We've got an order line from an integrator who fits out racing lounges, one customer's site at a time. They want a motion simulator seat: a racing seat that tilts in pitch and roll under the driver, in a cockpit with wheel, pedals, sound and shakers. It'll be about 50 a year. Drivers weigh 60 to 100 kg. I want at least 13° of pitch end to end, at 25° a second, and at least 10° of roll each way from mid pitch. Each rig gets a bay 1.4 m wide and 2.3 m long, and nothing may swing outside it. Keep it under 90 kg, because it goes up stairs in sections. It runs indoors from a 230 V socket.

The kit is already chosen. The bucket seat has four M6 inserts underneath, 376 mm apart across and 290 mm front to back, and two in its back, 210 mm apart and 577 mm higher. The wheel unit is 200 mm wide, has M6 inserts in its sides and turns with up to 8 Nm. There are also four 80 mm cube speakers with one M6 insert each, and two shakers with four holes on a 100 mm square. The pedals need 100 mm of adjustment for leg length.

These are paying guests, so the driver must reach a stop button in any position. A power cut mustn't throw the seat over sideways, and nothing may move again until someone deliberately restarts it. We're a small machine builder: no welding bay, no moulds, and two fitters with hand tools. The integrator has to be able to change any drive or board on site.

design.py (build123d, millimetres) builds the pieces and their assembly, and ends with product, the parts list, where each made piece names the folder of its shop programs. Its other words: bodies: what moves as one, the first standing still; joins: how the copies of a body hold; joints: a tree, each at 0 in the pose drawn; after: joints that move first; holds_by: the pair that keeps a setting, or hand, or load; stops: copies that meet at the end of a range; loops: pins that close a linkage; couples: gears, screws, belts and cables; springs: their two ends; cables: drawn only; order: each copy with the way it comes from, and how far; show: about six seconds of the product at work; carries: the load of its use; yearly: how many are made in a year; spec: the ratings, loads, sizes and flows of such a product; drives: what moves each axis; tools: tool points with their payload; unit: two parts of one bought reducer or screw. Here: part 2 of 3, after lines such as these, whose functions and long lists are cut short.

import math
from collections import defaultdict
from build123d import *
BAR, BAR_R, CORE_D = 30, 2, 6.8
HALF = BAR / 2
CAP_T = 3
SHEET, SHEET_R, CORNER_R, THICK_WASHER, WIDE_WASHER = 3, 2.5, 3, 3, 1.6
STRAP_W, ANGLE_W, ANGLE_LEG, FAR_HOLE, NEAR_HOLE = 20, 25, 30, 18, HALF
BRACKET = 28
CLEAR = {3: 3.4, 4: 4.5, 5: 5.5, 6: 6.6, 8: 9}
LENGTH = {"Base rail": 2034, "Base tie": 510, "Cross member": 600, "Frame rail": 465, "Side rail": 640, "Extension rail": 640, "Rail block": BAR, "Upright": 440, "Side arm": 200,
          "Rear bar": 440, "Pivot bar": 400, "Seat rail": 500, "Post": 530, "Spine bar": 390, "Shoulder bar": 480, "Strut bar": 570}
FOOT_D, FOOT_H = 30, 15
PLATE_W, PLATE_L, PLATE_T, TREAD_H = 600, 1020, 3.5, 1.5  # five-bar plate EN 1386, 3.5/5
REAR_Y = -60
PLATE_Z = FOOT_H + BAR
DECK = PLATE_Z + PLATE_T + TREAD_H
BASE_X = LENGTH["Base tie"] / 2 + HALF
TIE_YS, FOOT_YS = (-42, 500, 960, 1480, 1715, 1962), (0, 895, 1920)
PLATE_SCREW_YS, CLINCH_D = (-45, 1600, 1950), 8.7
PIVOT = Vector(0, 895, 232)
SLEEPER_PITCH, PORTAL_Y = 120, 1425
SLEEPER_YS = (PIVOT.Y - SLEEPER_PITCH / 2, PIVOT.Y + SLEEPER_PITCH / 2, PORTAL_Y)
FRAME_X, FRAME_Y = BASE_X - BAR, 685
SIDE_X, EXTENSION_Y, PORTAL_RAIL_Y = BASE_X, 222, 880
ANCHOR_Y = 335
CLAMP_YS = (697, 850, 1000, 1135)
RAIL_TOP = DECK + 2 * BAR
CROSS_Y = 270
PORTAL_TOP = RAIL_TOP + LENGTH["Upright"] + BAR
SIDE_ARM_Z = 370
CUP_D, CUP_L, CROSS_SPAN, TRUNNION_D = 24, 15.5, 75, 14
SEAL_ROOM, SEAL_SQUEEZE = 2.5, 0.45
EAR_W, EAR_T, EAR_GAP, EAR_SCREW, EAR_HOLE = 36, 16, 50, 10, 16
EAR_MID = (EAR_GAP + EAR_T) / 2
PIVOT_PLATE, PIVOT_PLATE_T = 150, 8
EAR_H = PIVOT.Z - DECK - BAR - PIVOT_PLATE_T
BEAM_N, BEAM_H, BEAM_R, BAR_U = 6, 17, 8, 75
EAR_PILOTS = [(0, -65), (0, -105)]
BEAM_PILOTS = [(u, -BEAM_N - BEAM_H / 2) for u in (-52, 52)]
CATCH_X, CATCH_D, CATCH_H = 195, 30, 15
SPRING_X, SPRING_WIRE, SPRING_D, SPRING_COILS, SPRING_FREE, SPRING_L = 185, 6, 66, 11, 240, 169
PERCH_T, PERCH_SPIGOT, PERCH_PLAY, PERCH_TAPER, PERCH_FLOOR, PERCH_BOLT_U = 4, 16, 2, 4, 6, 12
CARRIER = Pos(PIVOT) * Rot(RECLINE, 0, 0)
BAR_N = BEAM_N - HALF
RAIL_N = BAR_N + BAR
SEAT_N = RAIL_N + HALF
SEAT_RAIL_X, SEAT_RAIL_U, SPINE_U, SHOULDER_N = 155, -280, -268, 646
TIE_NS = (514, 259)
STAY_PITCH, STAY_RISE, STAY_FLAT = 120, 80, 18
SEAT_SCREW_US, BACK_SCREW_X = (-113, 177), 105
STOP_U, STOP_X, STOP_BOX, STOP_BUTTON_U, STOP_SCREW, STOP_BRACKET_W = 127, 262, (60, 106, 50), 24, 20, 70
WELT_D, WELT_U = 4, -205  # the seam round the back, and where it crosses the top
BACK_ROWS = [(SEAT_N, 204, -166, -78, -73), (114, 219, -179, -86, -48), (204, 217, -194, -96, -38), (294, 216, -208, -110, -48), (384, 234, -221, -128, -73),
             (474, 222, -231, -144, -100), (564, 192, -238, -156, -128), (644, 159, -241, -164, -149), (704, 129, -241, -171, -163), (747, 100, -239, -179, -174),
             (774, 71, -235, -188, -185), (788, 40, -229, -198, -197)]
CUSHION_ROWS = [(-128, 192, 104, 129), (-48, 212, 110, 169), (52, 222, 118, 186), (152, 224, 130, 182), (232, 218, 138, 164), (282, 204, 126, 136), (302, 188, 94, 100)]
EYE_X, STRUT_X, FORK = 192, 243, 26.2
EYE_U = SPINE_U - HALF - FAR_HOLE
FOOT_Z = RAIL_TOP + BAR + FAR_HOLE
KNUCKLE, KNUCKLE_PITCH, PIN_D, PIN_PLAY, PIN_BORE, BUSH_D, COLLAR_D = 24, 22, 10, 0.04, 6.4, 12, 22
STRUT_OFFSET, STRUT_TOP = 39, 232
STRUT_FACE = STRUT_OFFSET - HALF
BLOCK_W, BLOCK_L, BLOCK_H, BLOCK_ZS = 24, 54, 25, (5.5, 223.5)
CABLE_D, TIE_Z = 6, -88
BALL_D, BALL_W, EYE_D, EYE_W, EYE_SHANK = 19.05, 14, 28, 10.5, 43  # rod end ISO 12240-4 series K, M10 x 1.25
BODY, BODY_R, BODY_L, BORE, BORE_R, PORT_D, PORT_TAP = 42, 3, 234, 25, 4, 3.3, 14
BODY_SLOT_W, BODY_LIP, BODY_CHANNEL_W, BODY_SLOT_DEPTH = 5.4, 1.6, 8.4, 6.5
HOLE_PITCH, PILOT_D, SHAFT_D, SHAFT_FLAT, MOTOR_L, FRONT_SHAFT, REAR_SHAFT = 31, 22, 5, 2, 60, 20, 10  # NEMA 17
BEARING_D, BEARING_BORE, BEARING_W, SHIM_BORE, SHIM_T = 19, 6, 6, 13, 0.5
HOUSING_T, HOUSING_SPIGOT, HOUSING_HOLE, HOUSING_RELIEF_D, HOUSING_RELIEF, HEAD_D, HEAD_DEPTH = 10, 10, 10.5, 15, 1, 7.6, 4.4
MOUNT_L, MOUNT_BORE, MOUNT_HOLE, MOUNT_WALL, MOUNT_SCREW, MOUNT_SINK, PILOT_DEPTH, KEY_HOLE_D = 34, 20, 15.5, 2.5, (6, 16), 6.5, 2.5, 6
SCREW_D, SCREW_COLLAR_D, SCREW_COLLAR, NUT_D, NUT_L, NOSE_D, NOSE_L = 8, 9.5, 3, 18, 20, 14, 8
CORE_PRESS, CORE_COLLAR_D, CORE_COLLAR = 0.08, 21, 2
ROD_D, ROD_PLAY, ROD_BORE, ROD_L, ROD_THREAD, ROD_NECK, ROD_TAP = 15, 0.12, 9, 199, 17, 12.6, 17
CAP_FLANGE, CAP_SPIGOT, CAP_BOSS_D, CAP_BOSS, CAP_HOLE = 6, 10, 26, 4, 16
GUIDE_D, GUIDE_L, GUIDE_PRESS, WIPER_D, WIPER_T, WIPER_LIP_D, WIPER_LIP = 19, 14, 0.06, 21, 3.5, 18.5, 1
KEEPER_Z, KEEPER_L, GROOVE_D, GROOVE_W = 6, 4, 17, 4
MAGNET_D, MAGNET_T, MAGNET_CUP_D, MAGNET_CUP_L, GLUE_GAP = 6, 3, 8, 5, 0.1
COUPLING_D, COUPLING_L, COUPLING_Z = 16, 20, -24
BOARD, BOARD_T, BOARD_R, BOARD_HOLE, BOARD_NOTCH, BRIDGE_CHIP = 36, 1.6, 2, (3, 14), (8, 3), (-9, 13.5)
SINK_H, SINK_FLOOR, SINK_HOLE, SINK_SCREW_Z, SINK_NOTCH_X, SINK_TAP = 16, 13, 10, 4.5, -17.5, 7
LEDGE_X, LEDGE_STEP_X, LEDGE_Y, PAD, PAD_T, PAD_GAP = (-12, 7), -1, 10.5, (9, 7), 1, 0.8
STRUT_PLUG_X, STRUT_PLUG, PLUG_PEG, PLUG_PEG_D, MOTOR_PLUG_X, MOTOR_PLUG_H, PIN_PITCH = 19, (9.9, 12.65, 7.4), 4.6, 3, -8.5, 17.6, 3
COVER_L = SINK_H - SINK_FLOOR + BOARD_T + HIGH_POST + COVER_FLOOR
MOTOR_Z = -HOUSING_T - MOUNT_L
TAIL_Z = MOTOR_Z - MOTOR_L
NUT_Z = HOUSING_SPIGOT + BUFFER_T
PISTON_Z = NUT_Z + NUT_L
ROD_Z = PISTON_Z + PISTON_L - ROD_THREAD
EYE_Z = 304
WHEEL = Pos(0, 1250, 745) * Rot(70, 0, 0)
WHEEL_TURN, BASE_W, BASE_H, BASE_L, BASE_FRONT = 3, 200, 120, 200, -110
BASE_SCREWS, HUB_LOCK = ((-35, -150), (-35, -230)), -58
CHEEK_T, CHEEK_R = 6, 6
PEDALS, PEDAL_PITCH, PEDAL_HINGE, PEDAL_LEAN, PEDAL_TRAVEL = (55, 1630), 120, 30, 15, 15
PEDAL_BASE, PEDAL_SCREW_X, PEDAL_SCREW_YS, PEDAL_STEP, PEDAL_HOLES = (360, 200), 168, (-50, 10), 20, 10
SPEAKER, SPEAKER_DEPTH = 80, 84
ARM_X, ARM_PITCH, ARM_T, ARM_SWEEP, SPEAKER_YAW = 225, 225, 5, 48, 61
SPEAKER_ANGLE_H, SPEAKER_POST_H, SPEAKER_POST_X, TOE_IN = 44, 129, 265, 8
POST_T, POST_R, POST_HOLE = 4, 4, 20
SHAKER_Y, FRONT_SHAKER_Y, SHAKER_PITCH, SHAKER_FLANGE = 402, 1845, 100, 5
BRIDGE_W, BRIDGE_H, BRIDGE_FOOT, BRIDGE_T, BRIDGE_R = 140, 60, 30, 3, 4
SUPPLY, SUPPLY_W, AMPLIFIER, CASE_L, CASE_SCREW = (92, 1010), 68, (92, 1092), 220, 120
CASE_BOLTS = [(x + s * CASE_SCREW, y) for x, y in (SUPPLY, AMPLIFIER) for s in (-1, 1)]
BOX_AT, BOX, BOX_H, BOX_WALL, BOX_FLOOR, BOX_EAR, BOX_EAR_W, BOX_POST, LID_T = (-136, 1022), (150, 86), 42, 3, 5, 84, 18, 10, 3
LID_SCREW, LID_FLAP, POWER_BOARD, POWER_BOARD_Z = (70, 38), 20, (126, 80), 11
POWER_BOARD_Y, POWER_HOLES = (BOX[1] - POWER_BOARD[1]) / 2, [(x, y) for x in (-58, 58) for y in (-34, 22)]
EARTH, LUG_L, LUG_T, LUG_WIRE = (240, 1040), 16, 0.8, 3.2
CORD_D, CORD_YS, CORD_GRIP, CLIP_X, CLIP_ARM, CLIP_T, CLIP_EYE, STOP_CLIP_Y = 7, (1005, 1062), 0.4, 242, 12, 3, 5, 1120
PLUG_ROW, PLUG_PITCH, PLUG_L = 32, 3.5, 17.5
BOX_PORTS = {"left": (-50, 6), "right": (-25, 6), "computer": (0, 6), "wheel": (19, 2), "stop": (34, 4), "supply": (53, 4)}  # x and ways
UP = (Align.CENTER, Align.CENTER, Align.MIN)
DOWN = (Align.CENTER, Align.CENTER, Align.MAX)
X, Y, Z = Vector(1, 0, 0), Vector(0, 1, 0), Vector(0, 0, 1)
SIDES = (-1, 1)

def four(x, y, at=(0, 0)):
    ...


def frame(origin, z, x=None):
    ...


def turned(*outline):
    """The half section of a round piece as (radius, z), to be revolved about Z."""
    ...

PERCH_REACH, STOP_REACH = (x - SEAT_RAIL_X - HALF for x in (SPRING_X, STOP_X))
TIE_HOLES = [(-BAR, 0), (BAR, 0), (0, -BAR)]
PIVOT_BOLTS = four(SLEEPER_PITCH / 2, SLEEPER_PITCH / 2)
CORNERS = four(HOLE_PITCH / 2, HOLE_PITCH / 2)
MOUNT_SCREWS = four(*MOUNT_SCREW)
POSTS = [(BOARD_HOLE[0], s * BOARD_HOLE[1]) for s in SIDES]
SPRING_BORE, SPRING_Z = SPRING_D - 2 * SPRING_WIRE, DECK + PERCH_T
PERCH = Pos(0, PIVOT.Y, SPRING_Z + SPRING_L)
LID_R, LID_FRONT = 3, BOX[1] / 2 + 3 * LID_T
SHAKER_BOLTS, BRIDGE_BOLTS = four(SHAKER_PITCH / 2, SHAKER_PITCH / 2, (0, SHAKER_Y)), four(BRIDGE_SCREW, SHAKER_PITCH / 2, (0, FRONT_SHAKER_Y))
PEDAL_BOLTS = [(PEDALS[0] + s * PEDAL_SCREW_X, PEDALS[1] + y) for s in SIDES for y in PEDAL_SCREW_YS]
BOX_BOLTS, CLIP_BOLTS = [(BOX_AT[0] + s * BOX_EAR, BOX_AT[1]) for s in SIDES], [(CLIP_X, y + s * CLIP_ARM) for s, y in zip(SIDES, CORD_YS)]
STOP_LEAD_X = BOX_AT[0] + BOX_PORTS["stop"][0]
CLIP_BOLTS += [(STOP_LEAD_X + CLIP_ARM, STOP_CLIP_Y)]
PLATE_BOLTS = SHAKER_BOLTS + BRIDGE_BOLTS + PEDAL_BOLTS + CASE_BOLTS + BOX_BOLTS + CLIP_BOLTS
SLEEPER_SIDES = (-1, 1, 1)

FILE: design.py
def make_ball_nut():
    r = SCREW_D / 2 + 0.05
    with BuildPart() as nut:
        revolve(turned((r, 0), (NUT_D / 2, 0), (NUT_D / 2, NUT_L), (NOSE_D / 2, NUT_L), (NOSE_D / 2, NUT_L + NOSE_L), (r, NUT_L + NOSE_L)), Axis.Z)
        with Locations(*[(s * (16 / 2 + 1), 0, NUT_L / 2) for s in SIDES]):
            Box(2, NUT_D, 8, mode=Mode.SUBTRACT)  # spanner flats
    return nut.part


def make_coupling():
    with BuildPart() as coupling:
        Cylinder(COUPLING_D / 2, COUPLING_L)
        Hole(SHAFT_D / 2 + 0.01)
        with Locations(*[frame((0, 0, s * COUPLING_L / 4), X) for s in SIDES]):
            Cylinder(3 / 2, COUPLING_D, align=UP, mode=Mode.SUBTRACT)
        with Locations(*[(2 * s, 0, z) for s, z in ((1, -1.5), (-1, 0), (1, 1.5))]):
            Box(COUPLING_D - 1, COUPLING_D + 1, 0.4, mode=Mode.SUBTRACT)
    return coupling.part


ROTOR_D, ROTOR_L = 22, MOTOR_L - 18


def make_motor():
    """Its face is z = 0."""
    with BuildPart() as motor:
        for z, length, corner in ((0, 8, 2.5), (-8, MOTOR_L - 18, 3.5), (10 - MOTOR_L, 10, 2.5)):
            with BuildSketch(Plane.XY.offset(z)) as section:
                Rectangle(BODY, BODY)
                chamfer(section.vertices(), corner)
            extrude(amount=-length)
        Cylinder(PILOT_D / 2 - 0.02, 2, align=UP)
        Hole(SHAFT_D / 2 + 0.03)
        with Locations((0, 0, -MOTOR_L / 2)):
            Cylinder(ROTOR_D / 2 + 0.1, ROTOR_L + 0.2, mode=Mode.SUBTRACT)
        with Locations(*CORNERS):
            Hole(CLEAR[3] / 2)
    return motor.part


def make_motor_rotor():
    with BuildPart() as rotor:
        with Locations((0, 0, -MOTOR_L - REAR_SHAFT)):
            Cylinder(SHAFT_D / 2, REAR_SHAFT + MOTOR_L + FRONT_SHAFT, align=UP)
        with Locations((0, 0, -MOTOR_L / 2)):
            Cylinder(ROTOR_D / 2, ROTOR_L)
        with Locations((SHAFT_FLAT, 0, 5)):
            Box(2, SHAFT_D, 15, align=(Align.MIN, Align.CENTER, Align.MIN), mode=Mode.SUBTRACT)
    return rotor.part


# ================================================================ bought: seat, controls and sound
def bolster_edge(half_width, back, wing):
    return 0.97 * half_width, back + 0.82 * (wing - back)


def upholstered(half_width, back, front, wing):
    """A padded section: a shell at back, a hollow at front between two bolsters, and a seam along each bolster."""
    w, seam = half_width, back + 0.36 * (wing - back)
    rear = [(w, seam), (0.92 * w, back + 0.09 * (wing - back)), (0.55 * w, back + 0.01 * (wing - back))]
    face = [(w, seam), bolster_edge(w, back, wing), (0.84 * w, wing), (0.62 * w, front + 0.3 * (wing - front)), (0.35 * w, front + 0.02 * (wing - front))]
    return Wire([Edge.make_spline([Vector(p) for p in side + [(0, middle)] + [(-x, y) for x, y in side[::-1]]], parameters=list(range(2 * len(side) + 1))) for side, middle in ((rear, back), (face, front))])


def cushion_section(half_width, top, bolster):
    w = half_width
    side = [(w - 6, SEAT_N), (w, SEAT_N + 0.5 * (bolster - SEAT_N)), (0.86 * w, bolster), (0.62 * w, top + 0.3 * (bolster - top)), (0.35 * w, top + 0.02 * (bolster - top))]
    points = [Vector(p) for p in side + [(0, top)] + [(-x, y) for x, y in side[::-1]]]
    return Wire([Edge.make_spline(points, parameters=list(range(len(points)))), Edge.make_line(points[-1], points[0])])


SEAT_SCREWS = [(s * (SEAT_RAIL_X + HALF + FAR_HOLE), u, SEAT_N) for s in SIDES for u in SEAT_SCREW_US]
BACK_SCREWS = [(s * BACK_SCREW_X, SPINE_U + HALF, SHOULDER_N - HALF - FAR_HOLE) for s in SIDES]
INSERT_DEPTH = 12


def make_seat_back():
    with BuildPart() as back:
        add(Solid.make_loft([Pos(0, 0, n) * upholstered(*row) for n, *row in BACK_ROWS]))
        side = [(*bolster_edge(w, rear, wing), n) for n, w, rear, _, wing in BACK_ROWS[2:]]
        with BuildLine() as seam:
            Spline(*side, (0, WELT_U, BACK_ROWS[-1][0]), *[(-x, u, n) for x, u, n in side[::-1]])
        with BuildSketch(Plane(seam.line @ 0, z_dir=seam.line % 0)):
            Circle(WELT_D / 2)
        sweep(path=seam.line)
        with Locations(*[frame(p, -Y) for p in BACK_SCREWS]):
            Cylinder(12, 40, align=DOWN)
            Hole(6 / 2, INSERT_DEPTH)
    return back.part


def make_seat():
    with BuildPart() as seat:
        add(make_seat_back())
        add(Solid.make_loft([Plane.XZ.offset(-u) * cushion_section(*row) for u, *row in CUSHION_ROWS]))
        with Locations(*SEAT_SCREWS):
            Hole(6 / 2, INSERT_DEPTH)
    return seat.part


RIM_OUTLINE = [(0, 76), (60, 73), (112, 64), (126, 48), (124, -10), (104, -70), (66, -78), (46, -64), (0, -62)]
GRIP_ROWS = [(-80, 88, 10, 9), (-68, 95, 19, 16), (-40, 110, 16, 18), (-5, 119, 16, 19), (25, 119, 14, 18), (46, 118, 11, 15), (53, 118, 6, 9)]  # y, x, half width, half depth
RIM_BUTTONS = {"White button": [(-103, 55), (-86, 58), (86, 58), (103, 55), (-46, 30), (46, 30), (46, -27)], "Green button": [(-44, 51), (-46, -24)], "Red button": [(-45, 14)], "Blue button": [(-68, 60), (0, -28)]}
RIM_DISPLAY, RIM_T = (0, 47), 5


def make_rim():
    with BuildPart() as wheel:
        with BuildSketch() as plate:
            Polygon(*RIM_OUTLINE, *[(-x, y) for x, y in RIM_OUTLINE[-2:0:-1]], align=None)
            fillet(plate.vertices(), 10)
            with Locations(*[(s * 85, 27) for s in SIDES]):
                RectangleRounded(36, 26, 10, mode=Mode.SUBTRACT)
            with Locations(*[(s * 78, -37) for s in SIDES]):
                RectangleRounded(30, 34, 12, mode=Mode.SUBTRACT)
        extrude(amount=-RIM_T)
        for s in SIDES:
            add(Solid.make_loft([Plane.XZ.offset(-y) * Pos(s * x, -RIM_T / 2) * Wire([Edge.make_ellipse(a, b)]) for y, x, a, b in GRIP_ROWS]))
        with BuildSketch(Plane.XY.offset(-RIM_T)):
            with Locations((0, 6)):
                RectangleRounded(116, 120, 14)
        extrude(amount=-22)
        with BuildSketch(Plane.XY.offset(-RIM_T - 22)):
            Rectangle(170, 24)
            with Locations((-92, -4), (92, -4)):
                RectangleRounded(34, 90, 12)  # shift paddles
        extrude(amount=-3)
        with Locations((0, 0, -RIM_T - 22)):
            Cylinder(28, 45, align=DOWN)  # quick release
        with Locations((0, 0, -42)):
            Cylinder(20.02, 40, align=DOWN, mode=Mode.SUBTRACT)
        with Locations(frame((0, 0, HUB_LOCK), Y)):
            Cylinder(CLEAR[6] / 2, 30, align=UP, mode=Mode.SUBTRACT)
        with Locations((0, 26, HUB_LOCK)):
            Box(14, 4, 14, align=(Align.CENTER, Align.MIN, Align.CENTER), mode=Mode.SUBTRACT)
        with Locations((-71, -1), (69, -1)):
            Cylinder(10, 3, align=UP)  # thumb sticks
            Cylinder(5, 14, align=UP)
        with Locations(*[(8 * k, 64) for k in range(-4, 5)], *[(s * 19, -46) for s in SIDES], *[(s * 18, -2) for s in SIDES]):
            Cylinder(2.5, 1.5, align=UP)  # rev lights and screw heads
        with Locations((46, 62), (66, 60), (46, 51), (45, 14), (-46, 62)):
            Cylinder(4.5, 4, align=UP)  # small black keys
    return wheel.part


def make_button():
    with BuildPart() as button:
        Cylinder(6.5, 6, align=UP)
        fillet(button.edges().sort_by(Axis.Z)[-1], 2)
    return button.part


def make_display():
    with BuildPart() as display:
        Box(38, 20, 2, align=UP)
    return display.part


def make_wheel_base():
    with BuildPart() as base:
        with BuildSketch(Plane.XY.offset(BASE_FRONT)):
            RectangleRounded(BASE_W, BASE_H, 12)
        extrude(amount=-BASE_L)
        chamfer(base.edges().group_by(Axis.Z)[0] + base.edges().group_by(Axis.Z)[-1], 5)
        with Locations((0, 0, BASE_FRONT)):
            Cylinder(38, 28, align=UP)
            Cylinder(20.05, 100, mode=Mode.SUBTRACT)
            Cylinder(25.1, 20.2, mode=Mode.SUBTRACT)
        with Locations(*[(16 * k, BASE_H / 2, BASE_FRONT - 0.65 * BASE_L) for k in range(-4, 5)]):
            Box(5, 6, 80, mode=Mode.SUBTRACT)  # vents
        with Locations(*[frame((s * BASE_W / 2, *p), s * X) for s in SIDES for p in BASE_SCREWS]):
            Hole(6 / 2, INSERT_DEPTH)
    return base.part


def make_wheel_shaft():
    with BuildPart() as shaft:
        with Locations((0, 0, -42)):
            Cylinder(20, 115, align=DOWN)
        with Locations((0, 0, BASE_FRONT)):
            Cylinder(25, 20)
        with Locations(frame((0, 20, HUB_LOCK), Y)):
            Hole(6 / 2, 14)
    return shaft.part


PEDAL_XS = [k * PEDAL_PITCH for k in (-1, 0, 1)]


def make_pedal_base():
    with BuildPart() as base:
        with BuildSketch():
            RectangleRounded(*PEDAL_BASE, 10)
            with GridLocations(2 * PEDAL_SCREW_X, PEDAL_STEP, 2, PEDAL_HOLES):  # 80 nearer to 40 further, for the driver's legs
                Circle(CLEAR[6] / 2, mode=Mode.SUBTRACT)
        extrude(amount=SHAKER_FLANGE)
        for x in PEDAL_XS:
            with BuildSketch(Plane.YZ.offset(x)):
                Polygon((-30, 0), (100, 0), (100, 25), (40, 75), (0, 75), (-30, 40), align=None)
            extrude(amount=20, both=True)
            with BuildSketch(Plane.YZ.offset(x)):
                with Locations((0, PEDAL_HINGE)):
                    Circle(12)
                    with Locations(Rot(0, 0, -PEDAL_LEAN), Rot(0, 0, -PEDAL_LEAN - PEDAL_TRAVEL)):
                        Rectangle(20, 80, align=(Align.CENTER, Align.MIN))
                    Circle(5, mode=Mode.SUBTRACT)
            extrude(amount=10.1, both=True, mode=Mode.SUBTRACT)
    return base.part


def make_pedal(length, pad):
    """It turns about x, and its pad faces -y."""
    with BuildPart() as pedal:
        with BuildSketch(Plane.YZ):
            Circle(10)
            Rectangle(20, length - 10, align=(Align.CENTER, Align.MIN))
            Circle(5.04, mode=Mode.SUBTRACT)
        extrude(amount=10, both=True)
        with BuildSketch(Plane.XZ.offset(10)):
            with Locations((0, length - pad / 2)):
                RectangleRounded(76, pad, 10)
                with GridLocations(48, 22, 2, 3):
                    Circle(4, mode=Mode.SUBTRACT)
        extrude(amount=6)
    return pedal.part


def make_speaker():
    """Its back is y = 0, with an M6 insert; it plays toward +y."""
    with BuildPart() as speaker:
        Box(SPEAKER, SPEAKER_DEPTH, SPEAKER, align=(Align.CENTER, Align.MIN, Align.CENTER))
        fillet(speaker.edges(), 3)
        with BuildSketch(Plane.XZ.offset(12 - SPEAKER_DEPTH)):
            Rectangle(SPEAKER + 2, SPEAKER + 2)
            RectangleRounded(SPEAKER - 2, SPEAKER - 2, 2, mode=Mode.SUBTRACT)  # seam of the grille
        extrude(amount=1, mode=Mode.SUBTRACT)
        with BuildSketch(Plane.XZ.offset(-SPEAKER_DEPTH)):
            RectangleRounded(SPEAKER - 12, SPEAKER - 12, 4)
        extrude(amount=0.8, mode=Mode.SUBTRACT)
        with Locations(frame((0, 0, 0), -Y)):
            Hole(6 / 2, INSERT_DEPTH)
        with Locations((-26, 0, -20)):
            Box(16, 8, 12)  # terminals
    return speaker.part


def make_shaker():
    with BuildPart() as shaker:
        with BuildSketch():
            RectangleRounded(SHAKER_PITCH + 20, SHAKER_PITCH + 20, 10)
            with Locations(*four(SHAKER_PITCH / 2, SHAKER_PITCH / 2)):
                Circle(CLEAR[6] / 2, mode=Mode.SUBTRACT)
        extrude(amount=SHAKER_FLANGE)
        with BuildSketch(Plane.XZ):
            with BuildLine():
                Polyline((56, 90), (62, 86), (62, 62), (57, 58), (57, 0), (0, 0), (0, 119), (28, 119), (28, 120), (31, 120), (33, 116))
                ThreePointArc((33, 116), (48, 106), (56, 90))
            make_face()
        revolve(axis=Axis.Z)
        with BuildSketch(Plane.XZ) as rib:
            Polygon((34, 88), (60, 88), (58, 98), (50, 109), (34, 117), align=None)
        with PolarLocations(0, 12, start_angle=15):
            add(extrude(rib.sketch, 2, both=True, mode=Mode.PRIVATE))
        with Locations((0, -50, 32)):
            Box(42, 20, 44)  # rating plate
        with Locations((36, 46, 72)):
            Box(22, 16, 16, rotation=(0, 0, -38))  # terminals
    return shaker.part


def make_case(width, height, fins):
    """An enclosed unit along y, with a lug at each end."""
    with BuildPart() as case:
        with BuildSketch():
            Rectangle(width, 2 * CASE_SCREW + 20)
            with Locations((0, -CASE_SCREW), (0, CASE_SCREW)):
                Circle(CLEAR[6] / 2, mode=Mode.SUBTRACT)
        extrude(amount=SHAKER_FLANGE)
        with BuildSketch(Plane.XZ) as section:
            Rectangle(width, height, align=(Align.CENTER, Align.MIN))
            fillet(section.vertices().group_by(Axis.Y)[-1], 5)
            with Locations((0, height)), GridLocations(8, 1, fins, 1):
                Rectangle(4, 8, mode=Mode.SUBTRACT)
        extrude(amount=CASE_L / 2, both=True)
    return case.part


def make_terminal(ways):
    """A keyed header on its pin row, with the screw plug in it; the wires leave toward +y."""
    with BuildPart() as terminal:
        with BuildSketch(Plane.YZ):
            Polygon((-1.2, 0), (PLUG_L, 0), (PLUG_L, 7), (PLUG_L - 2, 11), (9, 11), (8, 7.2), (-1.2, 7.2), align=None)
        extrude(amount=ways * PLUG_PITCH / 2 + 0.7, both=True)
        with Locations((0, 12.5, 11)), GridLocations(PLUG_PITCH, 1, ways, 1):
            Hole(1.3, 2)
    return terminal.part


PLUG_OUT = 9


def make_strut_plug():
    """A right-angle header of two by three ways with its mouth on x = 0, and the latched plug in it."""
    with BuildPart() as plug:
        Box(*STRUT_PLUG, align=(Align.MAX, Align.CENTER, Align.MIN))
        Box(PLUG_OUT, 3 * PIN_PITCH + 0.85, STRUT_PLUG[2], align=(Align.MIN, Align.CENTER, Align.MIN))
        with Locations((PLUG_OUT, 0, STRUT_PLUG[2])):
            Box(PLUG_OUT + 4, 4, 3, align=(Align.MAX, Align.CENTER, Align.MIN))  # latch
    return plug.part


def make_motor_plug():
    """An upright header of four ways, and the latched plug in it."""
    with BuildPart() as plug:
        Box(4.4, 15.65, 9.9, align=UP)
        Box(4, 4 * PIN_PITCH + 0.85, MOTOR_PLUG_H, align=UP)
        with Locations((2, 0, 6)):
            Box(2.5, 4, MOTOR_PLUG_H - 6, align=(Align.MIN, Align.CENTER, Align.MIN))  # latch
    return plug.part


def make_stop_box():
    with BuildPart() as box:
        with BuildSketch():
            RectangleRounded(*STOP_BOX[:2], 6)
        extrude(amount=STOP_BOX[2])
        chamfer(box.edges().group_by(Axis.Z)[-1], 2)
        with Locations(*[frame((0, s * STOP_SCREW, 0), -Z) for s in SIDES]):
            Hole(6 / 2, INSERT_DEPTH)
    return box.part


def make_start_button():
    with BuildPart() as button:
        revolve(turned((0, 0), (14, 0), (14, 9), (12, 10), (11, 10), (11, 8), (0, 8)), Axis.Z)
    return button.part


def make_stop_button():
    with BuildPart() as button:
        revolve(turned((0, 0), (14, 0), (14, 14), (20, 16), (20, 23), (14, 27), (0, 28)), Axis.Z)
    return button.part


# ================================================================ where every copy goes, and in which order
places, bodies, joins, slot_nuts = defaultdict(list), defaultdict(list), [], {}


def place_of(copy):
    name, _, number = copy.rpartition("-")
    return places[name][int(number) - 1]


def way(place, direction=Z):
    """A direction of that place, in the product's frame."""
    return (place * Pos(direction)).position - place.position


class Stage:
    """One stage of assembly: copies of one body, placed in one frame, and the steps that put them there."""

    def __init__(self, body="frame", origin=Location(), steps=None):
        self.body, self.origin, self.steps = body, origin, [] if steps is None else steps

    def on(self, body=None, origin=None):
        return Stage(body or self.body, origin or self.origin, self.steps)

    def copy(self, name, place):
        places[name].append(self.origin * place)
        bodies[self.body].append(f"{name}-{len(places[name])}")
        return bodies[self.body][-1]

    def step(self, copies, direction, travel):
        self.steps.append({"put": copies, "from": [round(v, 6) for v in way(self.origin, direction)], "travel": travel})

    def put(self, name, place, direction=None, travel=40):
        copy = self.copy(name, place)
        self.step([copy], direction or way(place), travel)
        return copy

    def several(self, name, spots, travel=40):
        copies = [self.copy(name, place) for place in spots]
        self.step(copies, way(spots[0]), travel)
        return copies

    def mount(self, name, stage, direction, travel):
        self.steps.append({"group": name, "steps": stage.steps})
        self.step(["@" + name], direction, travel)

    def bar(self, name, start, axis, direction=Z, caps=(), travel=60):
        """A profile; its slot nuts slide in from the far end before it is capped and put in place."""
        place, bench = frame(start, axis, Y if abs(axis.X) else X), Stage(self.body, self.origin)
        copy = bench.put(name, place)
        slot_nuts[copy] = []
        bench.step(slot_nuts[copy], axis, LENGTH[name] + 20)
        for end in caps:
            joins.append([bench.put("End cap", place * (Pos(0, 0, LENGTH[name]) if end else Rot(180, 0, 0))), copy, "press"])
        self.mount(copy.lower(), bench, direction, travel)
        return copy

    def nut(self, bar, at, normal, size=6):
        """A slot nut under the point of the profile's face."""
        along = way(self.origin.inverse() * place_of(bar))
        slot_nuts[bar].append(self.copy(f"Slot nut M{size}", frame(at, normal, along)))

    def screw(self, at, normal, grip=SHEET, bar=None, size=6, length=10):
        """A cap screw through grip into the face at that point."""
        if bar:
            self.nut(bar, at, normal, size)
        return self.put(f"Screw M{size}x{length}", frame(Vector(at) + normal * grip, normal), travel=length + 25)

    def bolt(self, at, normal, grip, length):
        """An M6 screw and lock nut; the nut bears on the point."""
        self.screw(at, normal, grip, length=length)
        self.put("Lock nut M6", frame(at, -normal), travel=12)

    def corner(self, name, at, far, near, bars, lengths=(10, 10), under=0):
        """A bracket in the corner of two faces with the normals far and near, which take its far and its near hole."""
        at = Vector(at)
        copy = self.put(name, frame(at, far, near), (far + near).normalized(), 30)
        if lengths[1]:
            self.screw(at + far * NEAR_HOLE, near, bar=bars[1], length=lengths[1])
        if lengths[0]:
            self.screw(at + near * FAR_HOLE - far * under, far, SHEET + under, bars[0], length=lengths[0])
        return copy

    def strap(self, name, at, normal, across, holes, bars):
        """A flat plate, screwed to a profile at each hole."""
        place = frame(at, normal, across)
        self.put(name, place)
        for hole, bar in zip(holes, bars):
            self.screw((place * Pos(*hole)).position, normal, bar=bar)


rig = Stage()
STRAP_HOLES = [(-HALF, 0), (HALF, 0)]

# ---- base frame and feet
base, base_z = Stage(), FOOT_H + HALF
base_rails = {s: base.bar("Base rail", (s * BASE_X, REAR_Y + CAP_T, base_z), Y, caps=(0, 1)) for s in SIDES[:1]}
base_ties = [base.bar("Base tie", (HALF - BASE_X, y, base_z), X) for y in TIE_YS]
base_rails[1] = base.bar("Base rail", (BASE_X, REAR_Y + CAP_T, base_z), Y, caps=(0, 1))
for s in SIDES:
    for y, tie in zip(TIE_YS, base_ties):
        inward = 1 if y < PIVOT.Y else -1
        base.corner("Cast bracket", (s * (BASE_X - HALF), y + inward * HALF, base_z), -s * X, inward * Y, (base_rails[s], tie))
    for y in FOOT_YS:
        base.nut(base_rails[s], (s * BASE_X, y, FOOT_H), -Z, 8)
        base.put("Foot", frame((s * BASE_X, y, FOOT_H), -Z))
spring_tie = base.bar("Base tie", (HALF - BASE_X, PIVOT.Y, base_z), X)
for s in SIDES:
    base.corner("Cast bracket", (s * (BASE_X - HALF), PIVOT.Y - HALF, base_z), -s * X, -Y, (base_rails[s], spring_tie))
rig.mount("base", base, Z, 100)


# ---- floor plates; they carry clinch nuts, so that all that stands on them comes off from above
def bolt_down(points, flange):
    for x, y in points:
        rig.screw((x, y, DECK), Z, flange, length=16)


for name, start in (("Rear plate", REAR_Y), ("Front plate", REAR_Y + PLATE_L)):
    floor = Stage()
    plate = floor.put(name, Pos(0, start, PLATE_Z))
    # The plates are bought with their nuts pressed in. A clinch nut's shank is size on size with its hole, and holds by the plate that flows into its groove
    joins += [[nut, plate, "press"] for nut in floor.several("Clinch nut", [frame((x, y, PLATE_Z), -Z) for x, y in PLATE_BOLTS + [EARTH] if start < y < start + PLATE_L])]
    rig.mount(name.lower(), floor, Z, 100)
for s in SIDES:
    for y in PLATE_SCREW_YS:
        rig.screw((s * BASE_X, y, PLATE_Z), Z, PLATE_T, base_rails[s])
rig.put("Shaker", Pos(0, SHAKER_Y, DECK))
bolt_down(SHAKER_BOLTS, SHAKER_FLANGE)
bridge, box = Stage(origin=Pos(0, FRONT_SHAKER_Y, DECK)), Stage(origin=Pos(*BOX_AT, DECK))
bridge.put("Shaker bridge", Location())
bridge.put("Shaker", Pos(0, 0, BRIDGE_H) * Rot(0, 0, 90))
for x, y in four(SHAKER_PITCH / 2, SHAKER_PITCH / 2):
    bridge.bolt((x, y, BRIDGE_H - BRIDGE_T), Z, BRIDGE_T + SHAKER_FLANGE, 16)
rig.mount("front shaker", bridge, Z, 60)
bolt_down(BRIDGE_BOLTS, BRIDGE_T)
pedal_hinges = {name: Vector(PEDALS[0] + x, PEDALS[1], DECK + PEDAL_HINGE) for name, x in zip(("clutch", "brake", "throttle"), PEDAL_XS)}
pedal_base = rig.copy("Pedal base", Pos(*PEDALS, DECK))
pedals = {name: rig.on(name).copy("Long pedal" if name == "throttle" else "Pedal", Pos(at) * Rot(-PEDAL_LEAN, 0, 0)) for name, at in pedal_hinges.items()}
rig.step([pedal_base, *pedals.values()], Z, 60)
bolt_down(PEDAL_BOLTS, SHAKER_FLANGE)
rig.put("Power supply", frame((*SUPPLY, DECK), Z, Y))
rig.put("Amplifier", frame((*AMPLIFIER, DECK), Z, Y))
bolt_down(CASE_BOLTS, SHAKER_FLANGE)
box.put("Power box", Location())
circuit = Stage(origin=box.origin * Pos(0, POWER_BOARD_Y, POWER_BOARD_Z))
power_board = circuit.put("Power board", Location())
for x, ways in BOX_PORTS.values():
    joins.append([circuit.put(f"Terminal {ways}", Pos(x, PLUG_ROW, BOARD_T)), power_board, "solder"])
box.mount("power board", circuit, Z, 60)
box.several("Tapping screw", [Pos(x, POWER_BOARD_Y + y, POWER_BOARD_Z + BOARD_T) for x, y in POWER_HOLES], 60)
box.put("Power lid", frame((0, LID_FRONT, BOX_H + LID_T), -Z, -Y), Z)
box.several("Tapping screw", [Pos(*p, BOX_H + LID_T) for p in four(*LID_SCREW)])
rig.mount("power box", box, Z, 60)
bolt_down(BOX_BOLTS, BOX_FLOOR)
rig.put("Earth lug", frame((*EARTH, PLATE_Z + PLATE_T), Z, -X))
rig.screw((*EARTH, PLATE_Z + PLATE_T), Z, LUG_T)
for toward, at in zip((Y, -Y, -X), CLIP_BOLTS):
    rig.put("Cord clip", frame((*at, DECK), Z, toward))
bolt_down(CLIP_BOLTS, CLIP_T)

# ---- sleepers, rails and the rear cross member
sleepers = [rig.bar("Cross member", (-PLATE_W / 2, y, DECK + HALF), X, caps=(0, 1)) for y in SLEEPER_YS]
for s in SIDES:
    for y, side, sleeper in zip(SLEEPER_YS, SLEEPER_SIDES, sleepers):
        rig.corner("Cast bracket", (s * BASE_X, y + side * HALF, DECK), Z, side * Y, (base_rails[s], sleeper), (16, 10), DECK - PLATE_Z)
rail_z, sleeper_top, extensions, portal_rails = RAIL_TOP - HALF, DECK + BAR, {}, {}
for s in SIDES:
    frame_rail = rig.bar("Frame rail", (s * FRAME_X, FRAME_Y, rail_z), Y, caps=(0, 1))
    for y, sleeper in zip(SLEEPER_YS[:2], sleepers):
        rig.corner("Angle", (s * (FRAME_X - HALF), y, sleeper_top), Z, -s * X, (sleeper, frame_rail))
    rig.bar("Rail block", (s * SIDE_X, ANCHOR_Y, DECK), Z)
    extensions[s] = rig.bar("Extension rail", (s * SIDE_X, EXTENSION_Y, rail_z), Y, caps=(0, 1))
    rig.put("Thick washer", Pos(s * SIDE_X, ANCHOR_Y, RAIL_TOP))
    rig.screw((s * SIDE_X, ANCHOR_Y, PLATE_Z), Z, RAIL_TOP + THICK_WASHER - PLATE_Z, base_rails[s], length=75)  # holds the rail down when the strut pulls
    portal_rails[s] = rig.bar("Side rail", (s * SIDE_X, PORTAL_RAIL_Y, rail_z), Y, caps=(0, 1))
    rig.corner("Angle", (s * (SIDE_X - HALF), PORTAL_Y, sleeper_top), Z, -s * X, (sleepers[2], portal_rails[s]))
    for y in CLAMP_YS:
        rig.strap("Clamp plate", (s * (FRAME_X + HALF), y, RAIL_TOP), Z, s * X, STRAP_HOLES, (frame_rail, (extensions if y < PORTAL_RAIL_Y else portal_rails)[s]))
rear_cross = rig.bar("Cross member", (-PLATE_W / 2, CROSS_Y, RAIL_TOP + HALF), X, caps=(0, 1))
for s in SIDES:
    for k in SIDES:
        rig.corner("Angle", (s * SIDE_X, CROSS_Y + k * HALF, RAIL_TOP), Z, k * Y, (extensions[s], rear_cross))
        rig.corner("Angle", (s * STRUT_X + k * FORK / 2, CROSS_Y, RAIL_TOP + BAR), k * X, Z, (None, rear_cross), (0, 10))

# ---- universal joint: the fixed yoke carries the roll axis, the seat's yoke the pitch axis
joint = Stage("cross", Pos(PIVOT))
lower_yoke, upper_yoke = joint.on("frame"), joint.on("seat", CARRIER)
yokes = {"Yoke ear": (lower_yoke, Y, -Z), "Yoke beam": (upper_yoke, X, Z)}
cups = {(name, s): yoke.copy("Needle cup", frame(axis * s * CROSS_SPAN / 2, s * axis)) for name, (yoke, axis, _) in yokes.items() for s in SIDES}
seals = [joint.copy("Cup seal", frame(axis * s * (CROSS_SPAN / 2 - CUP_L - SEAL_ROOM - SEAL_SQUEEZE / 2), s * axis)) for axis in (X, Y) for s in SIDES]
joint.step([joint.copy("Joint cross", Location()), *cups.values(), *seals], Z, 40)
for name, (yoke, axis, out) in yokes.items():
    halves = {s: frame(axis * s * EAR_GAP / 2, -s * axis, out.cross(s * axis)) for s in SIDES}
    centres = [(halves[-1] * Pos(*p, EAR_GAP / 2)).position for p in (EAR_PILOTS if name == "Yoke ear" else BEAM_PILOTS)]
    joins.append([cups[name, -1], yoke.put(name, halves[-1], -axis, 30), "press"])
    yoke.several("Yoke spacer", [frame(centre, axis) for centre in centres], 20)
    joins.append([cups[name, 1], yoke.put(name, halves[1], axis, 30), "press"])
    for centre in centres:
        for s in SIDES:
            yoke.screw(centre + axis * s * EAR_GAP / 2, s * axis, EAR_T, length=25)
lower_yoke.put("Pivot plate", frame(-Z * EAR_H, -Z, X))
for x, y in four(EAR_SCREW, EAR_MID):
    lower_yoke.screw((x, y, -EAR_H), -Z, PIVOT_PLATE_T, size=8, length=20)
rig.mount("universal joint", joint, Z, 80)
for x, y in PIVOT_BOLTS:
    rig.screw((x, PIVOT.Y + y, sleeper_top), Z, PIVOT_PLATE_T, sleepers[y > 0], length=16)

# ---- roll springs; they go in strapped down to their fitted length, and are let go once the struts are on
roll_springs = {}
for s in SIDES:
    rig.put("Spring foot", Pos(s * SPRING_X, PIVOT.Y, SPRING_Z))
    rig.put("Wide washer", Pos(s * SPRING_X, PIVOT.Y, DECK + PERCH_FLOOR))
    rig.screw((s * SPRING_X, PIVOT.Y, PLATE_Z), Z, DECK + PERCH_FLOOR + WIDE_WASHER - PLATE_Z, spring_tie, length=20)
    roll_springs[s] = rig.put("Roll spring", Pos(s * SPRING_X, PIVOT.Y, SPRING_Z))

# ---- carrier, spine and shoulder bar; the seat rails slide over the pivot bars until the driver balances, and are then screwed tight from outside
carrier = rig.on("seat", CARRIER)
pivot_bars = {s * BAR_U: carrier.bar("Pivot bar", (-LENGTH["Pivot bar"] / 2, s * BAR_U, BAR_N), X, s * Y, (0, 1), 40) for s in SIDES}
for x, u in four(EAR_MID, BAR_U):
    carrier.screw((x, u, BEAM_N), Z, BEAM_H, pivot_bars[u], 8, 25)
seat_rails, rail_corners = {}, {s: [(Vector(s * SEAT_RAIL_X + k * HALF, SPINE_U, BEAM_N), k * X) for k in SIDES] for s in SIDES}
for s in SIDES:
    cleat, rail, heel = Stage("seat", CARRIER), Stage("seat", CARRIER), Vector(s * (SEAT_RAIL_X + HALF), 0, BEAM_N)
    cleat.put("Rail cleat", frame(heel, Z, s * X))
    cleat.put("Spring perch", CARRIER.inverse() * Pos(s * SPRING_X, 0, 0) * PERCH, -Z)
    for k in SIDES:
        under = Vector(s * SPRING_X, k * PERCH_BOLT_U, BEAM_N - PERCH_FLOOR)
        cleat.put("Wide washer", frame(under, -Z))
        cleat.bolt(under - Z * WIDE_WASHER, Z, WIDE_WASHER + PERCH_FLOOR + SHEET, 20)
    rig.mount(f"cleat {s}", cleat, Z, 60)
    for u, bar in pivot_bars.items():
        carrier.screw(heel + Vector(s * FAR_HOLE, u), Z, bar=bar)
    seat_rails[s] = rail.bar("Seat rail", (s * SEAT_RAIL_X, SEAT_RAIL_U, RAIL_N), Y, caps=(0, 1))
    for at, out in rail_corners[s]:
        rail.corner("Angle", at, Z, out, (None, seat_rails[s]), (0, 10))
    carrier.mount(f"rail {s} with its angles", rail, Z, 60)
    for u in pivot_bars:
        carrier.screw(heel + Vector(0, u, NEAR_HOLE), s * X, bar=seat_rails[s])
tee = Stage("seat", CARRIER)
rear_bar = tee.bar("Rear bar", (-LENGTH["Rear bar"] / 2, SPINE_U, BAR_N), X, caps=(0, 1))
post = tee.bar("Post", (0, SPINE_U, BEAM_N), Z, caps=(1,))
for s in SIDES:
    tee.corner("Angle", (s * HALF, SPINE_U, BEAM_N), Z, s * X, (rear_bar, post))
    tee.nut(rear_bar, (s * CATCH_X, SPINE_U, BAR_N - HALF), -Z, 8)
    tee.put("Rubber post", frame((s * CATCH_X, SPINE_U, BAR_N - HALF), -Z))  # lands on the floor plate if a strut comes loose
carrier.mount("rear bar and post", tee, -Y, 60)
stay_run = math.sqrt(STAY_PITCH ** 2 - STAY_RISE ** 2)
for s in SIDES:
    for at, out in rail_corners[s]:
        carrier.screw(at + out * FAR_HOLE, Z, bar=rear_bar)
for s in SIDES:
    stay_top = Vector(s * HALF, SPINE_U, RAIL_N + STAY_RISE)
    carrier.put("Stay", frame(stay_top, s * X, Vector(0, stay_run, -STAY_RISE)), Z, 60)
    carrier.screw(stay_top, s * X, bar=post)
    carrier.screw((s * (SEAT_RAIL_X - HALF), SPINE_U + stay_run, RAIL_N), -s * X, bar=seat_rails[s])
spine_bars = {s: carrier.bar("Spine bar", (s * BAR, SPINE_U, SHOULDER_N - HALF - LENGTH["Spine bar"]), Z, s * X, (0,)) for s in SIDES}

for n in TIE_NS:
    carrier.strap("Tie plate", (0, SPINE_U - HALF, n), -Y, X, TIE_HOLES, (spine_bars[-1], spine_bars[1], post))
shoulder = carrier.bar("Shoulder bar", (-LENGTH["Shoulder bar"] / 2, SPINE_U, SHOULDER_N), X, caps=(0, 1))
for s in SIDES:
    carrier.corner("Angle", (s * (BAR + HALF), SPINE_U, SHOULDER_N - HALF), s * X, -Z, (spine_bars[s], shoulder))
    for k in SIDES:
        carrier.corner("Angle", (s * EYE_X + k * FORK / 2, SPINE_U - HALF, SHOULDER_N), k * X, -Y, (None, shoulder), (0, 10))

# ---- struts: a knuckle, a profile, and the actuator clamped in front of it
struts = {}
for s, side in zip(SIDES, ("left", "right")):
    eye, foot = (CARRIER * Pos(s * EYE_X, EYE_U, SHOULDER_N)).position, Vector(s * STRUT_X, CROSS_Y, FOOT_Z)
    knuckle_at = Pos(foot) * Rot(-math.degrees(math.atan2(eye.Y - foot.Y, eye.Z - foot.Z)), 0, 0)
    pin = (knuckle_at * Pos(0, 0, KNUCKLE_PITCH)).position
    axis, pin_z = (eye - pin).normalized(), EYE_Z - (eye - pin).length
    at = frame(eye - axis * EYE_Z, axis, way(knuckle_at, Y).cross(axis))

    case = Stage(f"{side} strut", at)
    rod, spindle, ball = case.on(f"{side} rod"), case.on(f"{side} screw"), case.on("seat", CARRIER * Pos(s * EYE_X, EYE_U, SHOULDER_N))
    block = case.put("Bearing block", Location())
    for z in (0, -BEARING_W):
        case.step([case.copy("Bearing outer ring", Pos(0, 0, z)), spindle.copy("Bearing inner ring", Pos(0, 0, z))], -Z, 30)
    nut_buffer = case.put("Nut buffer", Pos(0, 0, HOUSING_SPIGOT))
    screw, nut = spindle.copy("Ball screw", Location()), rod.copy("Ball nut", Pos(0, 0, NUT_Z))
    case.step([screw, nut], Z, 50)
    spindle.put("Shaft nut", frame((0, 0, -BEARING_W), -Z, X))
    slider = Stage(rod.body, at * Pos(0, 0, PISTON_Z))
    core, piston = slider.put("Piston core", Location()), slider.put("Piston", Pos(0, 0, CORE_COLLAR))
    joins.append([core, piston, "press"])
    rod.mount(f"{side} piston", slider, Z, 170)
    rod.put("Rod", Pos(0, 0, ROD_Z), travel=150)
    case.put("Actuator body", Location(), travel=260)
    case.several("Screw M4x16", [frame((*p, HEAD_DEPTH - HOUSING_T), -Z) for p in CORNERS])
    case.step([case.copy("Square nut", frame((k * (BODY / 2 - BODY_LIP), 0, z), k * X, Z)) for k in SIDES for z in BLOCK_ZS], Z, BODY_L + 10)
    cap = Stage(case.body, at * Pos(0, 0, BODY_L))
    front_cap, guide = cap.put("Front cap", Location()), cap.put("Guide bush", Pos(0, 0, -CAP_SPIGOT), -Z)
    cap.put("Bush screw", frame((GROOVE_D / 2 + KEEPER_L + 0.1, 0, KEEPER_Z - CAP_SPIGOT), X))
    piston_buffer = cap.put("Piston buffer", frame((0, 0, -CAP_SPIGOT), -Z))
    joins += [[guide, front_cap, "press"], [cap.put("Wiper", Pos(0, 0, CAP_FLANGE + CAP_BOSS - WIPER_LIP - WIPER_T)), front_cap, "press"], [piston_buffer, front_cap, "glue"], [nut_buffer, block, "glue"]]
    case.mount(f"{side} front cap", cap, Z, 50)
    case.several("Screw M4x16", [Pos(*p, BODY_L + CAP_FLANGE) for p in CORNERS])
    tip = rod.put("Rod tip", Pos(0, 0, ROD_Z + ROD_L))
    rod.put("Tip nut", Pos(0, 0, EYE_Z - EYE_SHANK - 5))
    case.step([rod.copy("Rod end", Pos(0, 0, EYE_Z)), ball.copy("Rod end ball", frame((0, 0, 0), X))], Z, 30)
    case.put("Bearing shim", frame((0, 0, -BEARING_W), -Z))  # chosen 0.03 thicker than its gap, which preloads the pair
    case.put("Motor mount", Pos(0, 0, MOTOR_Z), -Z, 50)
    case.several("Screw M3x35", [frame((*p, MOTOR_Z + MOUNT_SINK), -Z) for p in MOUNT_SCREWS])
    drive = Stage(spindle.body, at)
    motor, rotor = drive.on(case.body).copy("Motor", Pos(0, 0, MOTOR_Z)), drive.copy("Motor rotor", Pos(0, 0, MOTOR_Z))
    drive.step([motor, rotor], Z, 40)
    drive.put("Coupling", Pos(0, 0, COUPLING_Z))
    drive.put("Set screw", frame((SHAFT_FLAT + 5, 0, COUPLING_Z - COUPLING_L / 4), X))
    shaft_end = frame((0, 0, TAIL_Z - REAR_SHAFT), -Z)
    magnet_cup = drive.put("Magnet cup", shaft_end * Pos(0, 0, MAGNET_T - MAGNET_CUP_L))
    joins += [[magnet_cup, rotor, "glue"], [drive.put("Encoder magnet", shaft_end), magnet_cup, "glue"]]
    case.mount(f"{side} motor", drive, -Z, 50)
    spindle.put("Set screw", frame((SHAFT_FLAT + 5, 0, COUPLING_Z + COUPLING_L / 4), X))
    tail = case.on(origin=at * frame((0, 0, TAIL_Z), -Z, -s * X))
    sink = tail.put("Heat sink", Location())
    tail.several("Screw M3x70", [Pos(*p, SINK_SCREW_Z) for p in CORNERS], 90)
    joins += [[pad, sink, "glue"] for pad in tail.several("Thermal pad", [Pos(LEDGE_X[0] + PAD[0] / 2, k * (LEDGE_Y + BOARD / 2) / 2, SINK_H - PAD_GAP) for k in SIDES])]
    circuit = Stage(tail.body, tail.origin * Pos(0, 0, SINK_H))
    board = circuit.put("Controller board", Location())
    joins += [[circuit.put(name, Pos(x, 0, BOARD_T)), board, "solder"] for name, x in (("Strut plug", STRUT_PLUG_X), ("Motor plug", MOTOR_PLUG_X))]
    tail.mount(f"{side} board", circuit, Z, 40)
    tail.several("Long standoff", [Pos(*p, SINK_H + BOARD_T) for p in POSTS])
    tail.put("Rear cover", Pos(0, 0, SINK_FLOOR))
    tail.several("Screw M3x10", [Pos(*p, SINK_FLOOR + COVER_L) for p in POSTS])
    for k in SIDES:
        for z in BLOCK_ZS:
            case.put("Clamp block", frame((k * BODY / 2, 0, z), k * Z, k * X), k * X)
            case.screw((k * BODY / 2, 0, z), k * X, BLOCK_W, size=5, length=30)
    bar = case.bar("Strut bar", (0, -STRUT_OFFSET, STRUT_TOP - LENGTH["Strut bar"]), Z, -Y, (0, 1))
    for k in SIDES:
        for z in BLOCK_ZS:
            case.corner("Angle", (k * HALF, -STRUT_FACE, z), -Y, k * X, (None, bar), (12, 10))
    tie = case.copy("Cable tie", frame((0, -STRUT_OFFSET, TIE_Z), Z, -s * X))
    case.steps.append({"put": [tie], "in_place": "tied"})
    joins.append([tie, bar, "tie"])

    link = Stage(f"{side} knuckle", knuckle_at)
    knuckle = link.put("Knuckle", Location())
    for centre, direction in ((Vector(), X), (Z * KNUCKLE_PITCH, Y)):
        joins += [[link.put("Flanged bush", frame(centre + direction * k * KNUCKLE / 2, k * direction)), knuckle, "press"] for k in SIDES]
    link.on("frame").put("Knuckle sleeve", frame(-X * FORK / 2, X), -X)
    link.on(case.body, at).put("Knuckle stud", frame((0, -FORK / 2, pin_z), Y), -Y)
    case.mount(f"{side} knuckle", link, Y, 40)
    case.put("Wide washer", frame((0, FORK / 2, pin_z), Y))
    case.screw((0, -STRUT_FACE, pin_z), Y, STRUT_FACE + FORK / 2 + WIDE_WASHER, bar, length=45)
    for k in SIDES:
        ball.put("Eye spacer", frame(X * k * BALL_W / 2, -k * X), k * X, 20)
    rig.mount(f"{side} strut", case, -Y, 150)
    rig.bolt(foot - X * s * (FORK / 2 + SHEET), s * X, FORK + 2 * SHEET, 40)
    carrier.bolt((s * (EYE_X + FORK / 2 + SHEET), EYE_U, SHOULDER_N), -s * X, FORK + 2 * SHEET, 40)
    struts[side] = dict(s=s, at=at, tail=tail.origin, eye=eye, foot=foot, pin=pin, axis=axis, motor=motor, rotor=rotor, screw=screw, nut=nut, piston=piston, buffers=(nut_buffer, piston_buffer))

# ---- seat: four angles on the rails and two on the shoulder bar
seat = Stage("seat", CARRIER)
seat.put("Seat", Location())
seat_corners = [Vector(math.copysign(SEAT_RAIL_X + HALF, x), u, n) for x, u, n in SEAT_SCREWS]
for at in seat_corners:
    seat.corner("Angle", at, -Z, X * math.copysign(1, at.X), (None, None), (12, 0))
carrier.mount("seat", seat, (Y + 5 * Z).normalized(), 300)
for at in seat_corners:
    s = int(math.copysign(1, at.X))
    carrier.screw(at - Z * NEAR_HOLE, s * X, bar=seat_rails[s])
for x, u, n in BACK_SCREWS:
    carrier.corner("Angle", (x, u, n + FAR_HOLE), -Y, -Z, (None, shoulder), (12, 10))

# ---- stop and start buttons: they ride on the seat beside the driver's right thigh, 560 from his shoulder, so that no gap closes on his hand
switch = Stage("seat", CARRIER * Pos(STOP_X, STOP_U, SEAT_N))
switch.put("Stop bracket", frame((-STOP_REACH, 0, 0), -Z, X))
switch.step([switch.copy("Stop box", Location()), *(switch.copy(name, Pos(0, s * STOP_BUTTON_U, STOP_BOX[2])) for s, name in zip(SIDES, ("Start button", "Stop button")))], Z, 40)
for s in SIDES:
    switch.screw((0, s * STOP_SCREW, 0), -Z, length=12)
carrier.mount("stop switch", switch, X, 120)
for s in SIDES:
    carrier.screw((SEAT_RAIL_X + HALF, STOP_U + s * STOP_SCREW, RAIL_N), X, bar=seat_rails[1])

# ---- rear speakers on their arms
rear_speakers = {}
for s in SIDES:
    root = Vector(s * ARM_X, SPINE_U, SHOULDER_N + HALF)
    outward, back = (Vector(s * math.cos(a), -math.sin(a)) for a in map(math.radians, (ARM_SWEEP, SPEAKER_YAW)))
    carrier.put("Speaker arm", frame(root, Z, outward))
    carrier.screw(root, Z, ARM_T, shoulder, length=12)
    heel = root + outward * ARM_PITCH + Z * ARM_T - back * FAR_HOLE
    carrier.put("Speaker angle", frame(heel, Z, back))
    carrier.bolt(root + outward * ARM_PITCH, Z, ARM_T + SHEET, 16)
    rear_speakers[s] = carrier.put("Speaker", frame(heel + Z * SPEAKER_ANGLE_H, Z, Z.cross(back)))
    carrier.screw(heel + Z * SPEAKER_ANGLE_H, back, length=12)

# ---- portal, front speakers and wheel
uprights, front_speakers = {s: rig.bar("Upright", (s * SIDE_X, PORTAL_Y, RAIL_TOP), Z) for s in SIDES}, {}
for s in SIDES:
    for k in SIDES:
        rig.corner("Cast bracket", (s * SIDE_X, PORTAL_Y + k * HALF, RAIL_TOP), Z, k * Y, (portal_rails[s], uprights[s]))
joins.append([rig.put("Knee pad", Pos(-SIDE_X, PORTAL_Y, RAIL_TOP + BRACKET), travel=450), uprights[-1], "press"])
side_arm = rig.bar("Side arm", (SIDE_X, PORTAL_Y - HALF, SIDE_ARM_Z), -Y, X, (1,))
for k in SIDES:
    rig.corner("Cast bracket", (SIDE_X, PORTAL_Y - HALF, SIDE_ARM_Z + k * HALF), -Y, k * Z, (uprights[1], side_arm))
portal_bar = rig.bar("Cross member", (-PLATE_W / 2, PORTAL_Y, PORTAL_TOP - HALF), X, caps=(0, 1))
for s in SIDES:
    for k in SIDES:
        rig.strap("Clamp plate", (s * SIDE_X, PORTAL_Y + k * HALF, PORTAL_TOP - BAR), k * Y, Z, STRAP_HOLES, (uprights[s], portal_bar))
    root, facing = Vector(s * SPEAKER_POST_X, PORTAL_Y, PORTAL_TOP), Vector(-s * math.sin(math.radians(TOE_IN)), -math.cos(math.radians(TOE_IN)))
    rig.put("Speaker post", frame(root - facing * POST_HOLE, Z, facing))
    rig.screw(root, Z, POST_T, portal_bar, length=12)
    insert = root - facing * (POST_HOLE - POST_T) + Z * SPEAKER_POST_H
    front_speakers[s] = rig.put("Speaker", frame(insert, Z, facing.cross(Z)), facing)
    rig.screw(insert, -facing, POST_T, length=12)
    rig.put("Wheel cheek", frame((s * (BASE_W + CHEEK_T) / 2 - CHEEK_T / 2, PORTAL_Y, PORTAL_TOP), X, Y), -Y)
    rig.corner("Black angle", (s * BASE_W / 2, PORTAL_Y, PORTAL_TOP), -s * X, Z, (None, portal_bar))
    rig.corner("Black angle", (s * BASE_W / 2, PORTAL_Y - HALF, PORTAL_TOP - HALF), -s * X, -Y, (None, portal_bar))
column, wheel = rig.on(origin=WHEEL), rig.on("wheel", WHEEL * Rot(0, 0, WHEEL_TURN))
column.step([column.copy("Wheel base", Location()), wheel.copy("Wheel shaft", Location())], Y, 150)
for s in SIDES:
    for p in BASE_SCREWS:
        column.screw((s * BASE_W / 2, *p), s * X, CHEEK_T, length=16)
wheel.step([wheel.copy("Rim", Location()), wheel.copy("Rim display", Pos(*RIM_DISPLAY)), *(wheel.copy(name, Pos(*p)) for name, spots in RIM_BUTTONS.items() for p in spots)], Z, 60)
wheel.screw((0, 20, HUB_LOCK), Y, 6, length=16)

# ================================================================ cables
# 230 V mains, earthed   to the power supply and to the amplifier, each fused inside; each cord runs 100 on the rig, under the right rails, and a clip grips it.
#                        The floor plate has an earth lead on a screw of its own. The leads that leave the rig are drawn without their plugs
# 24 V 14.6 A            from the supply to the power board, terminal J1, two ways a pole.
# 24 V motor rails       through one pole each of the force-guided relays K1 and K2 and a 3 A fuse each (J3 left, J4 right), clamped at 29 V against what the motors feed back.
#                        On each controller board two 6 A bridges drive the stepper's phases; the processor reads their currents and gives what the load asks, 5.6 A at most.
# 24 V wheel rail        through the other pole of K1 and K2 and a 5 A fuse (J6) to the wheel base. Its USB lead goes to the computer, and the pedals plug into it.
# 24 V logic rail        through a 1 A fuse, ahead of the relays; a step-down converter on each controller board makes 3.3 V for processor, RS-485 line and angle sensor.
# Stop button            two closed contacts (J2), by a lead that a clip grips where it rises to the seat: one holds the latch K3, the other feeds K1 and K2.
#                        Pressed, it cuts both struts and the wheel, and puts the struts on a resistor.
#                        There are no brakes yet: the roll springs hold only a centred driver upright, one who leans sinks sideways, and the seat lands on the buffers. Each controller reads its motor rail, and gives up its command when that drops.
# Start button           sets K3 through the rest contacts of K1 and K2: nothing moves when the stop is released or the mains returns, and a welded contact bars the start.
# RS-485                 one pair an actuator, from the computer (J5) through the six-core strut cables, which are plugged from outside at both ends.
#                        A TVS array at each controller's plug clamps the pair ahead of the transceiver.
# Speakers and shakers   a twin lead each from the amplifier, which takes its signal from the computer.
def cable(d, finish, *runs):
    """A cable through runs of (body, place, points), smooth from each point to the next."""
    points = [(body, (place * Pos(*p)).position) for body, place, spots in runs for p in spots]
    legs = [(b - a).normalized() for (_, a), (_, b) in zip(points, points[1:])]
    ways = [legs[0], *((a + b).normalized() for a, b in zip(legs, legs[1:])), legs[-1]]
    ways[1], ways[-2] = legs[0], legs[-1]
    return {"d": d, "finish": finish, "through": [[body, [round(v, 2) for v in p], [round(v, 3) for v in w]] for (body, p), w in zip(points, ways)]}


def fixed(*points):
    return "frame", Location(), points


def port(name):
    """Out of a plug on the power board."""
    return fixed(*[(BOX_AT[0] + BOX_PORTS[name][0], BOX_AT[1] + POWER_BOARD_Y + PLUG_ROW + PLUG_L + y, DECK + POWER_BOARD_Z + BOARD_T + 4) for y in (0, 6)])


def backward(run):
    return *run[:2], run[2][::-1]


CASE_END = SUPPLY[0] + CASE_L / 2


def amplifier(terminal):
    """Under the right rails into one of the amplifier's terminals."""
    return fixed(*[(x, AMPLIFIER[1] - 12 + 8 * terminal, DECK + 22) for x in (285, CASE_END + 26, CASE_END)])


def mains(y):
    """From the floor beside the rig, up over the plate's edge, through a cord clip and into a case."""
    return fixed((400, y, CORD_D / 2), (385, y, CORD_D / 2), *[(x, y, DECK + CLIP_EYE) for x in (300, CLIP_X + 12, CLIP_X - 8)], *[(CASE_END + x, y, DECK + 10) for x in (5, 0)])


def speaker(body, copy):
    return body, place_of(copy), [(-26, -4, -20), (-26, -10, -20)]


BLACK, RED, LIE, THIN = "black rubber", "#b3202a rubber", DECK + 3.5, 3
FLOOR_LOOPS = {"left": [(-225, 195, 110), (-262, 150, 57), (-305, 103, 54), (-345, 45, 4), (-385, 30, 3), (-400, 110, 3), (-398, 320, 3), (-450, 630, 3), (-430, 820, 3), (-400, 1020, 3),
                        (-355, 1095, 15), (-305, 1108, LIE + 1), (-260, 1110, LIE + 1), (-212, 1108, 62)],
               "right": [(240, 170, 150), (285, 178, 72), (312, 180, 52), (353, 140, 5), (364, 75, 3), (342, 10, 3), (322, 70, 3), (310, 230, 3), (305, 600, 3), (250, 760, 3), (0, 960, 3), (-280, 1060, 3),
                         (-340, 1085, 4), (-345, 1118, 32), (-305, 1126, LIE + 1), (-260, 1128, LIE + 1), (-195, 1124, 60)]}
cables = []
for side, strut in struts.items():
    s, body, tie_x, plug_z = strut["s"], f"{side} strut", HALF + CABLE_D / 2 + 0.3, TAIL_Z - SINK_H - BOARD_T - STRUT_PLUG[2] / 2
    on_strut = [(STRUT_PLUG_X + PLUG_OUT, 0, plug_z), (42, 0, plug_z), (65, -7, plug_z + 28), (57, -27, TIE_Z + 38), (30, -STRUT_OFFSET + 2, TIE_Z + 40),
                (tie_x, -STRUT_OFFSET, TIE_Z + 8), (tie_x, -STRUT_OFFSET, TIE_Z - 8), (tie_x + 4, -STRUT_OFFSET - 6, -200)]
    cables.append(cable(CABLE_D, BLACK, (body, strut["at"], [(-s * x, y, z) for x, y, z in on_strut]), fixed(*FLOOR_LOOPS[side]), backward(port(side))))
    plug_top, notch_x = SINK_H + BOARD_T + MOTOR_PLUG_H, 1.5 - BOARD / 2
    for k, colour in zip((-1.5, -0.5, 0.5, 1.5), ("black", "green", "red", "blue")):
        y, way_y = k * PIN_PITCH / 2, k * PIN_PITCH
        arch = [(notch_x, y, 0), (notch_x, y, SINK_H + 4), (notch_x, way_y, plug_top + 1), ((notch_x + MOTOR_PLUG_X) / 2, way_y, plug_top + 5), (MOTOR_PLUG_X, way_y, plug_top + 1), (MOTOR_PLUG_X, way_y, plug_top)]
        cables.append(cable(1.3, colour + " rubber", (body, strut["tail"], arch)))
supply_end, stop_entry = SUPPLY[0] - CASE_L / 2, (STOP_X, STOP_U + STOP_BOX[1] / 2 - 9)
cables += [
    cable(CABLE_D, BLACK, port("supply"), fixed((-63, 1102, 69), (-43, 1080, 72), (-43, 1050, 74), (supply_end - 4, 1026, 74), (supply_end, 1026, 74))),
    cable(CORD_D, BLACK, port("stop"), fixed(*[(STOP_LEAD_X, STOP_CLIP_Y + y, DECK + CLIP_EYE) for y in (-12, -8, 8, 12)], (-88, 1162, 72), (-45, 1165, 115), (20, 1120, 150)),
          ("seat", CARRIER, [(90, 160, -30), (150, 170, -16), (225, 171, -10), (*stop_entry, SEAT_N - 10), (*stop_entry, SEAT_N)])),
    cable(CABLE_D, BLACK, port("computer"), fixed((-175, 1138, 60), (-260, 1146, LIE + 1), (-305, 1146, LIE + 1), (-380, 1146, 3), (-400, 1146, 3))),
    cable(5, BLACK, port("wheel"), fixed((-160, 1152, 60), (-240, 1170, LIE), (-275, 1230, LIE), (-280, 1350, LIE), (-310, 1400, 62), (-312, 1442, 100), (-288, 1464, 200), (-282, 1464, 440), (-228, 1498, 515), (-125, 1550, 535)),
          ("frame", WHEEL, [(-65, -30, BASE_FRONT - BASE_L - 25), (-65, -30, BASE_FRONT - BASE_L)])),
    *(cable(CORD_D, BLACK, mains(y)) for y in CORD_YS),
    cable(2.5, "#7fb800 rubber", fixed(*[(EARTH[0], EARTH[1] - LUG_L - y, PLATE_Z + PLATE_T + LUG_WIRE) for y in (0, 1)], (234, 1016, 59), (218, 1022, 68), (CASE_END + 5, 1024, 68), (CASE_END, 1024, 68))),
    cable(4, BLACK, fixed((400, 1080, 2), (380, 1080, 2), (320, 1080, 62)), amplifier(0)),
    cable(4, RED, fixed((41, SHAKER_Y + 52, DECK + 72), (48, 464, DECK + 72), (68, 472, 118), (92, 450, 98), (100, 415, 72), (90, 345, LIE), (95, 279, LIE), (114, 133, LIE), (130, 46, LIE), (152, REAR_Y, LIE),
                        (158, -84, 28), (165, -55, 3), (200, 400, 2), (235, 940, 2), (305, 1060, 2), (336, 1086, 28), (318, 1088, 64)), amplifier(1)),
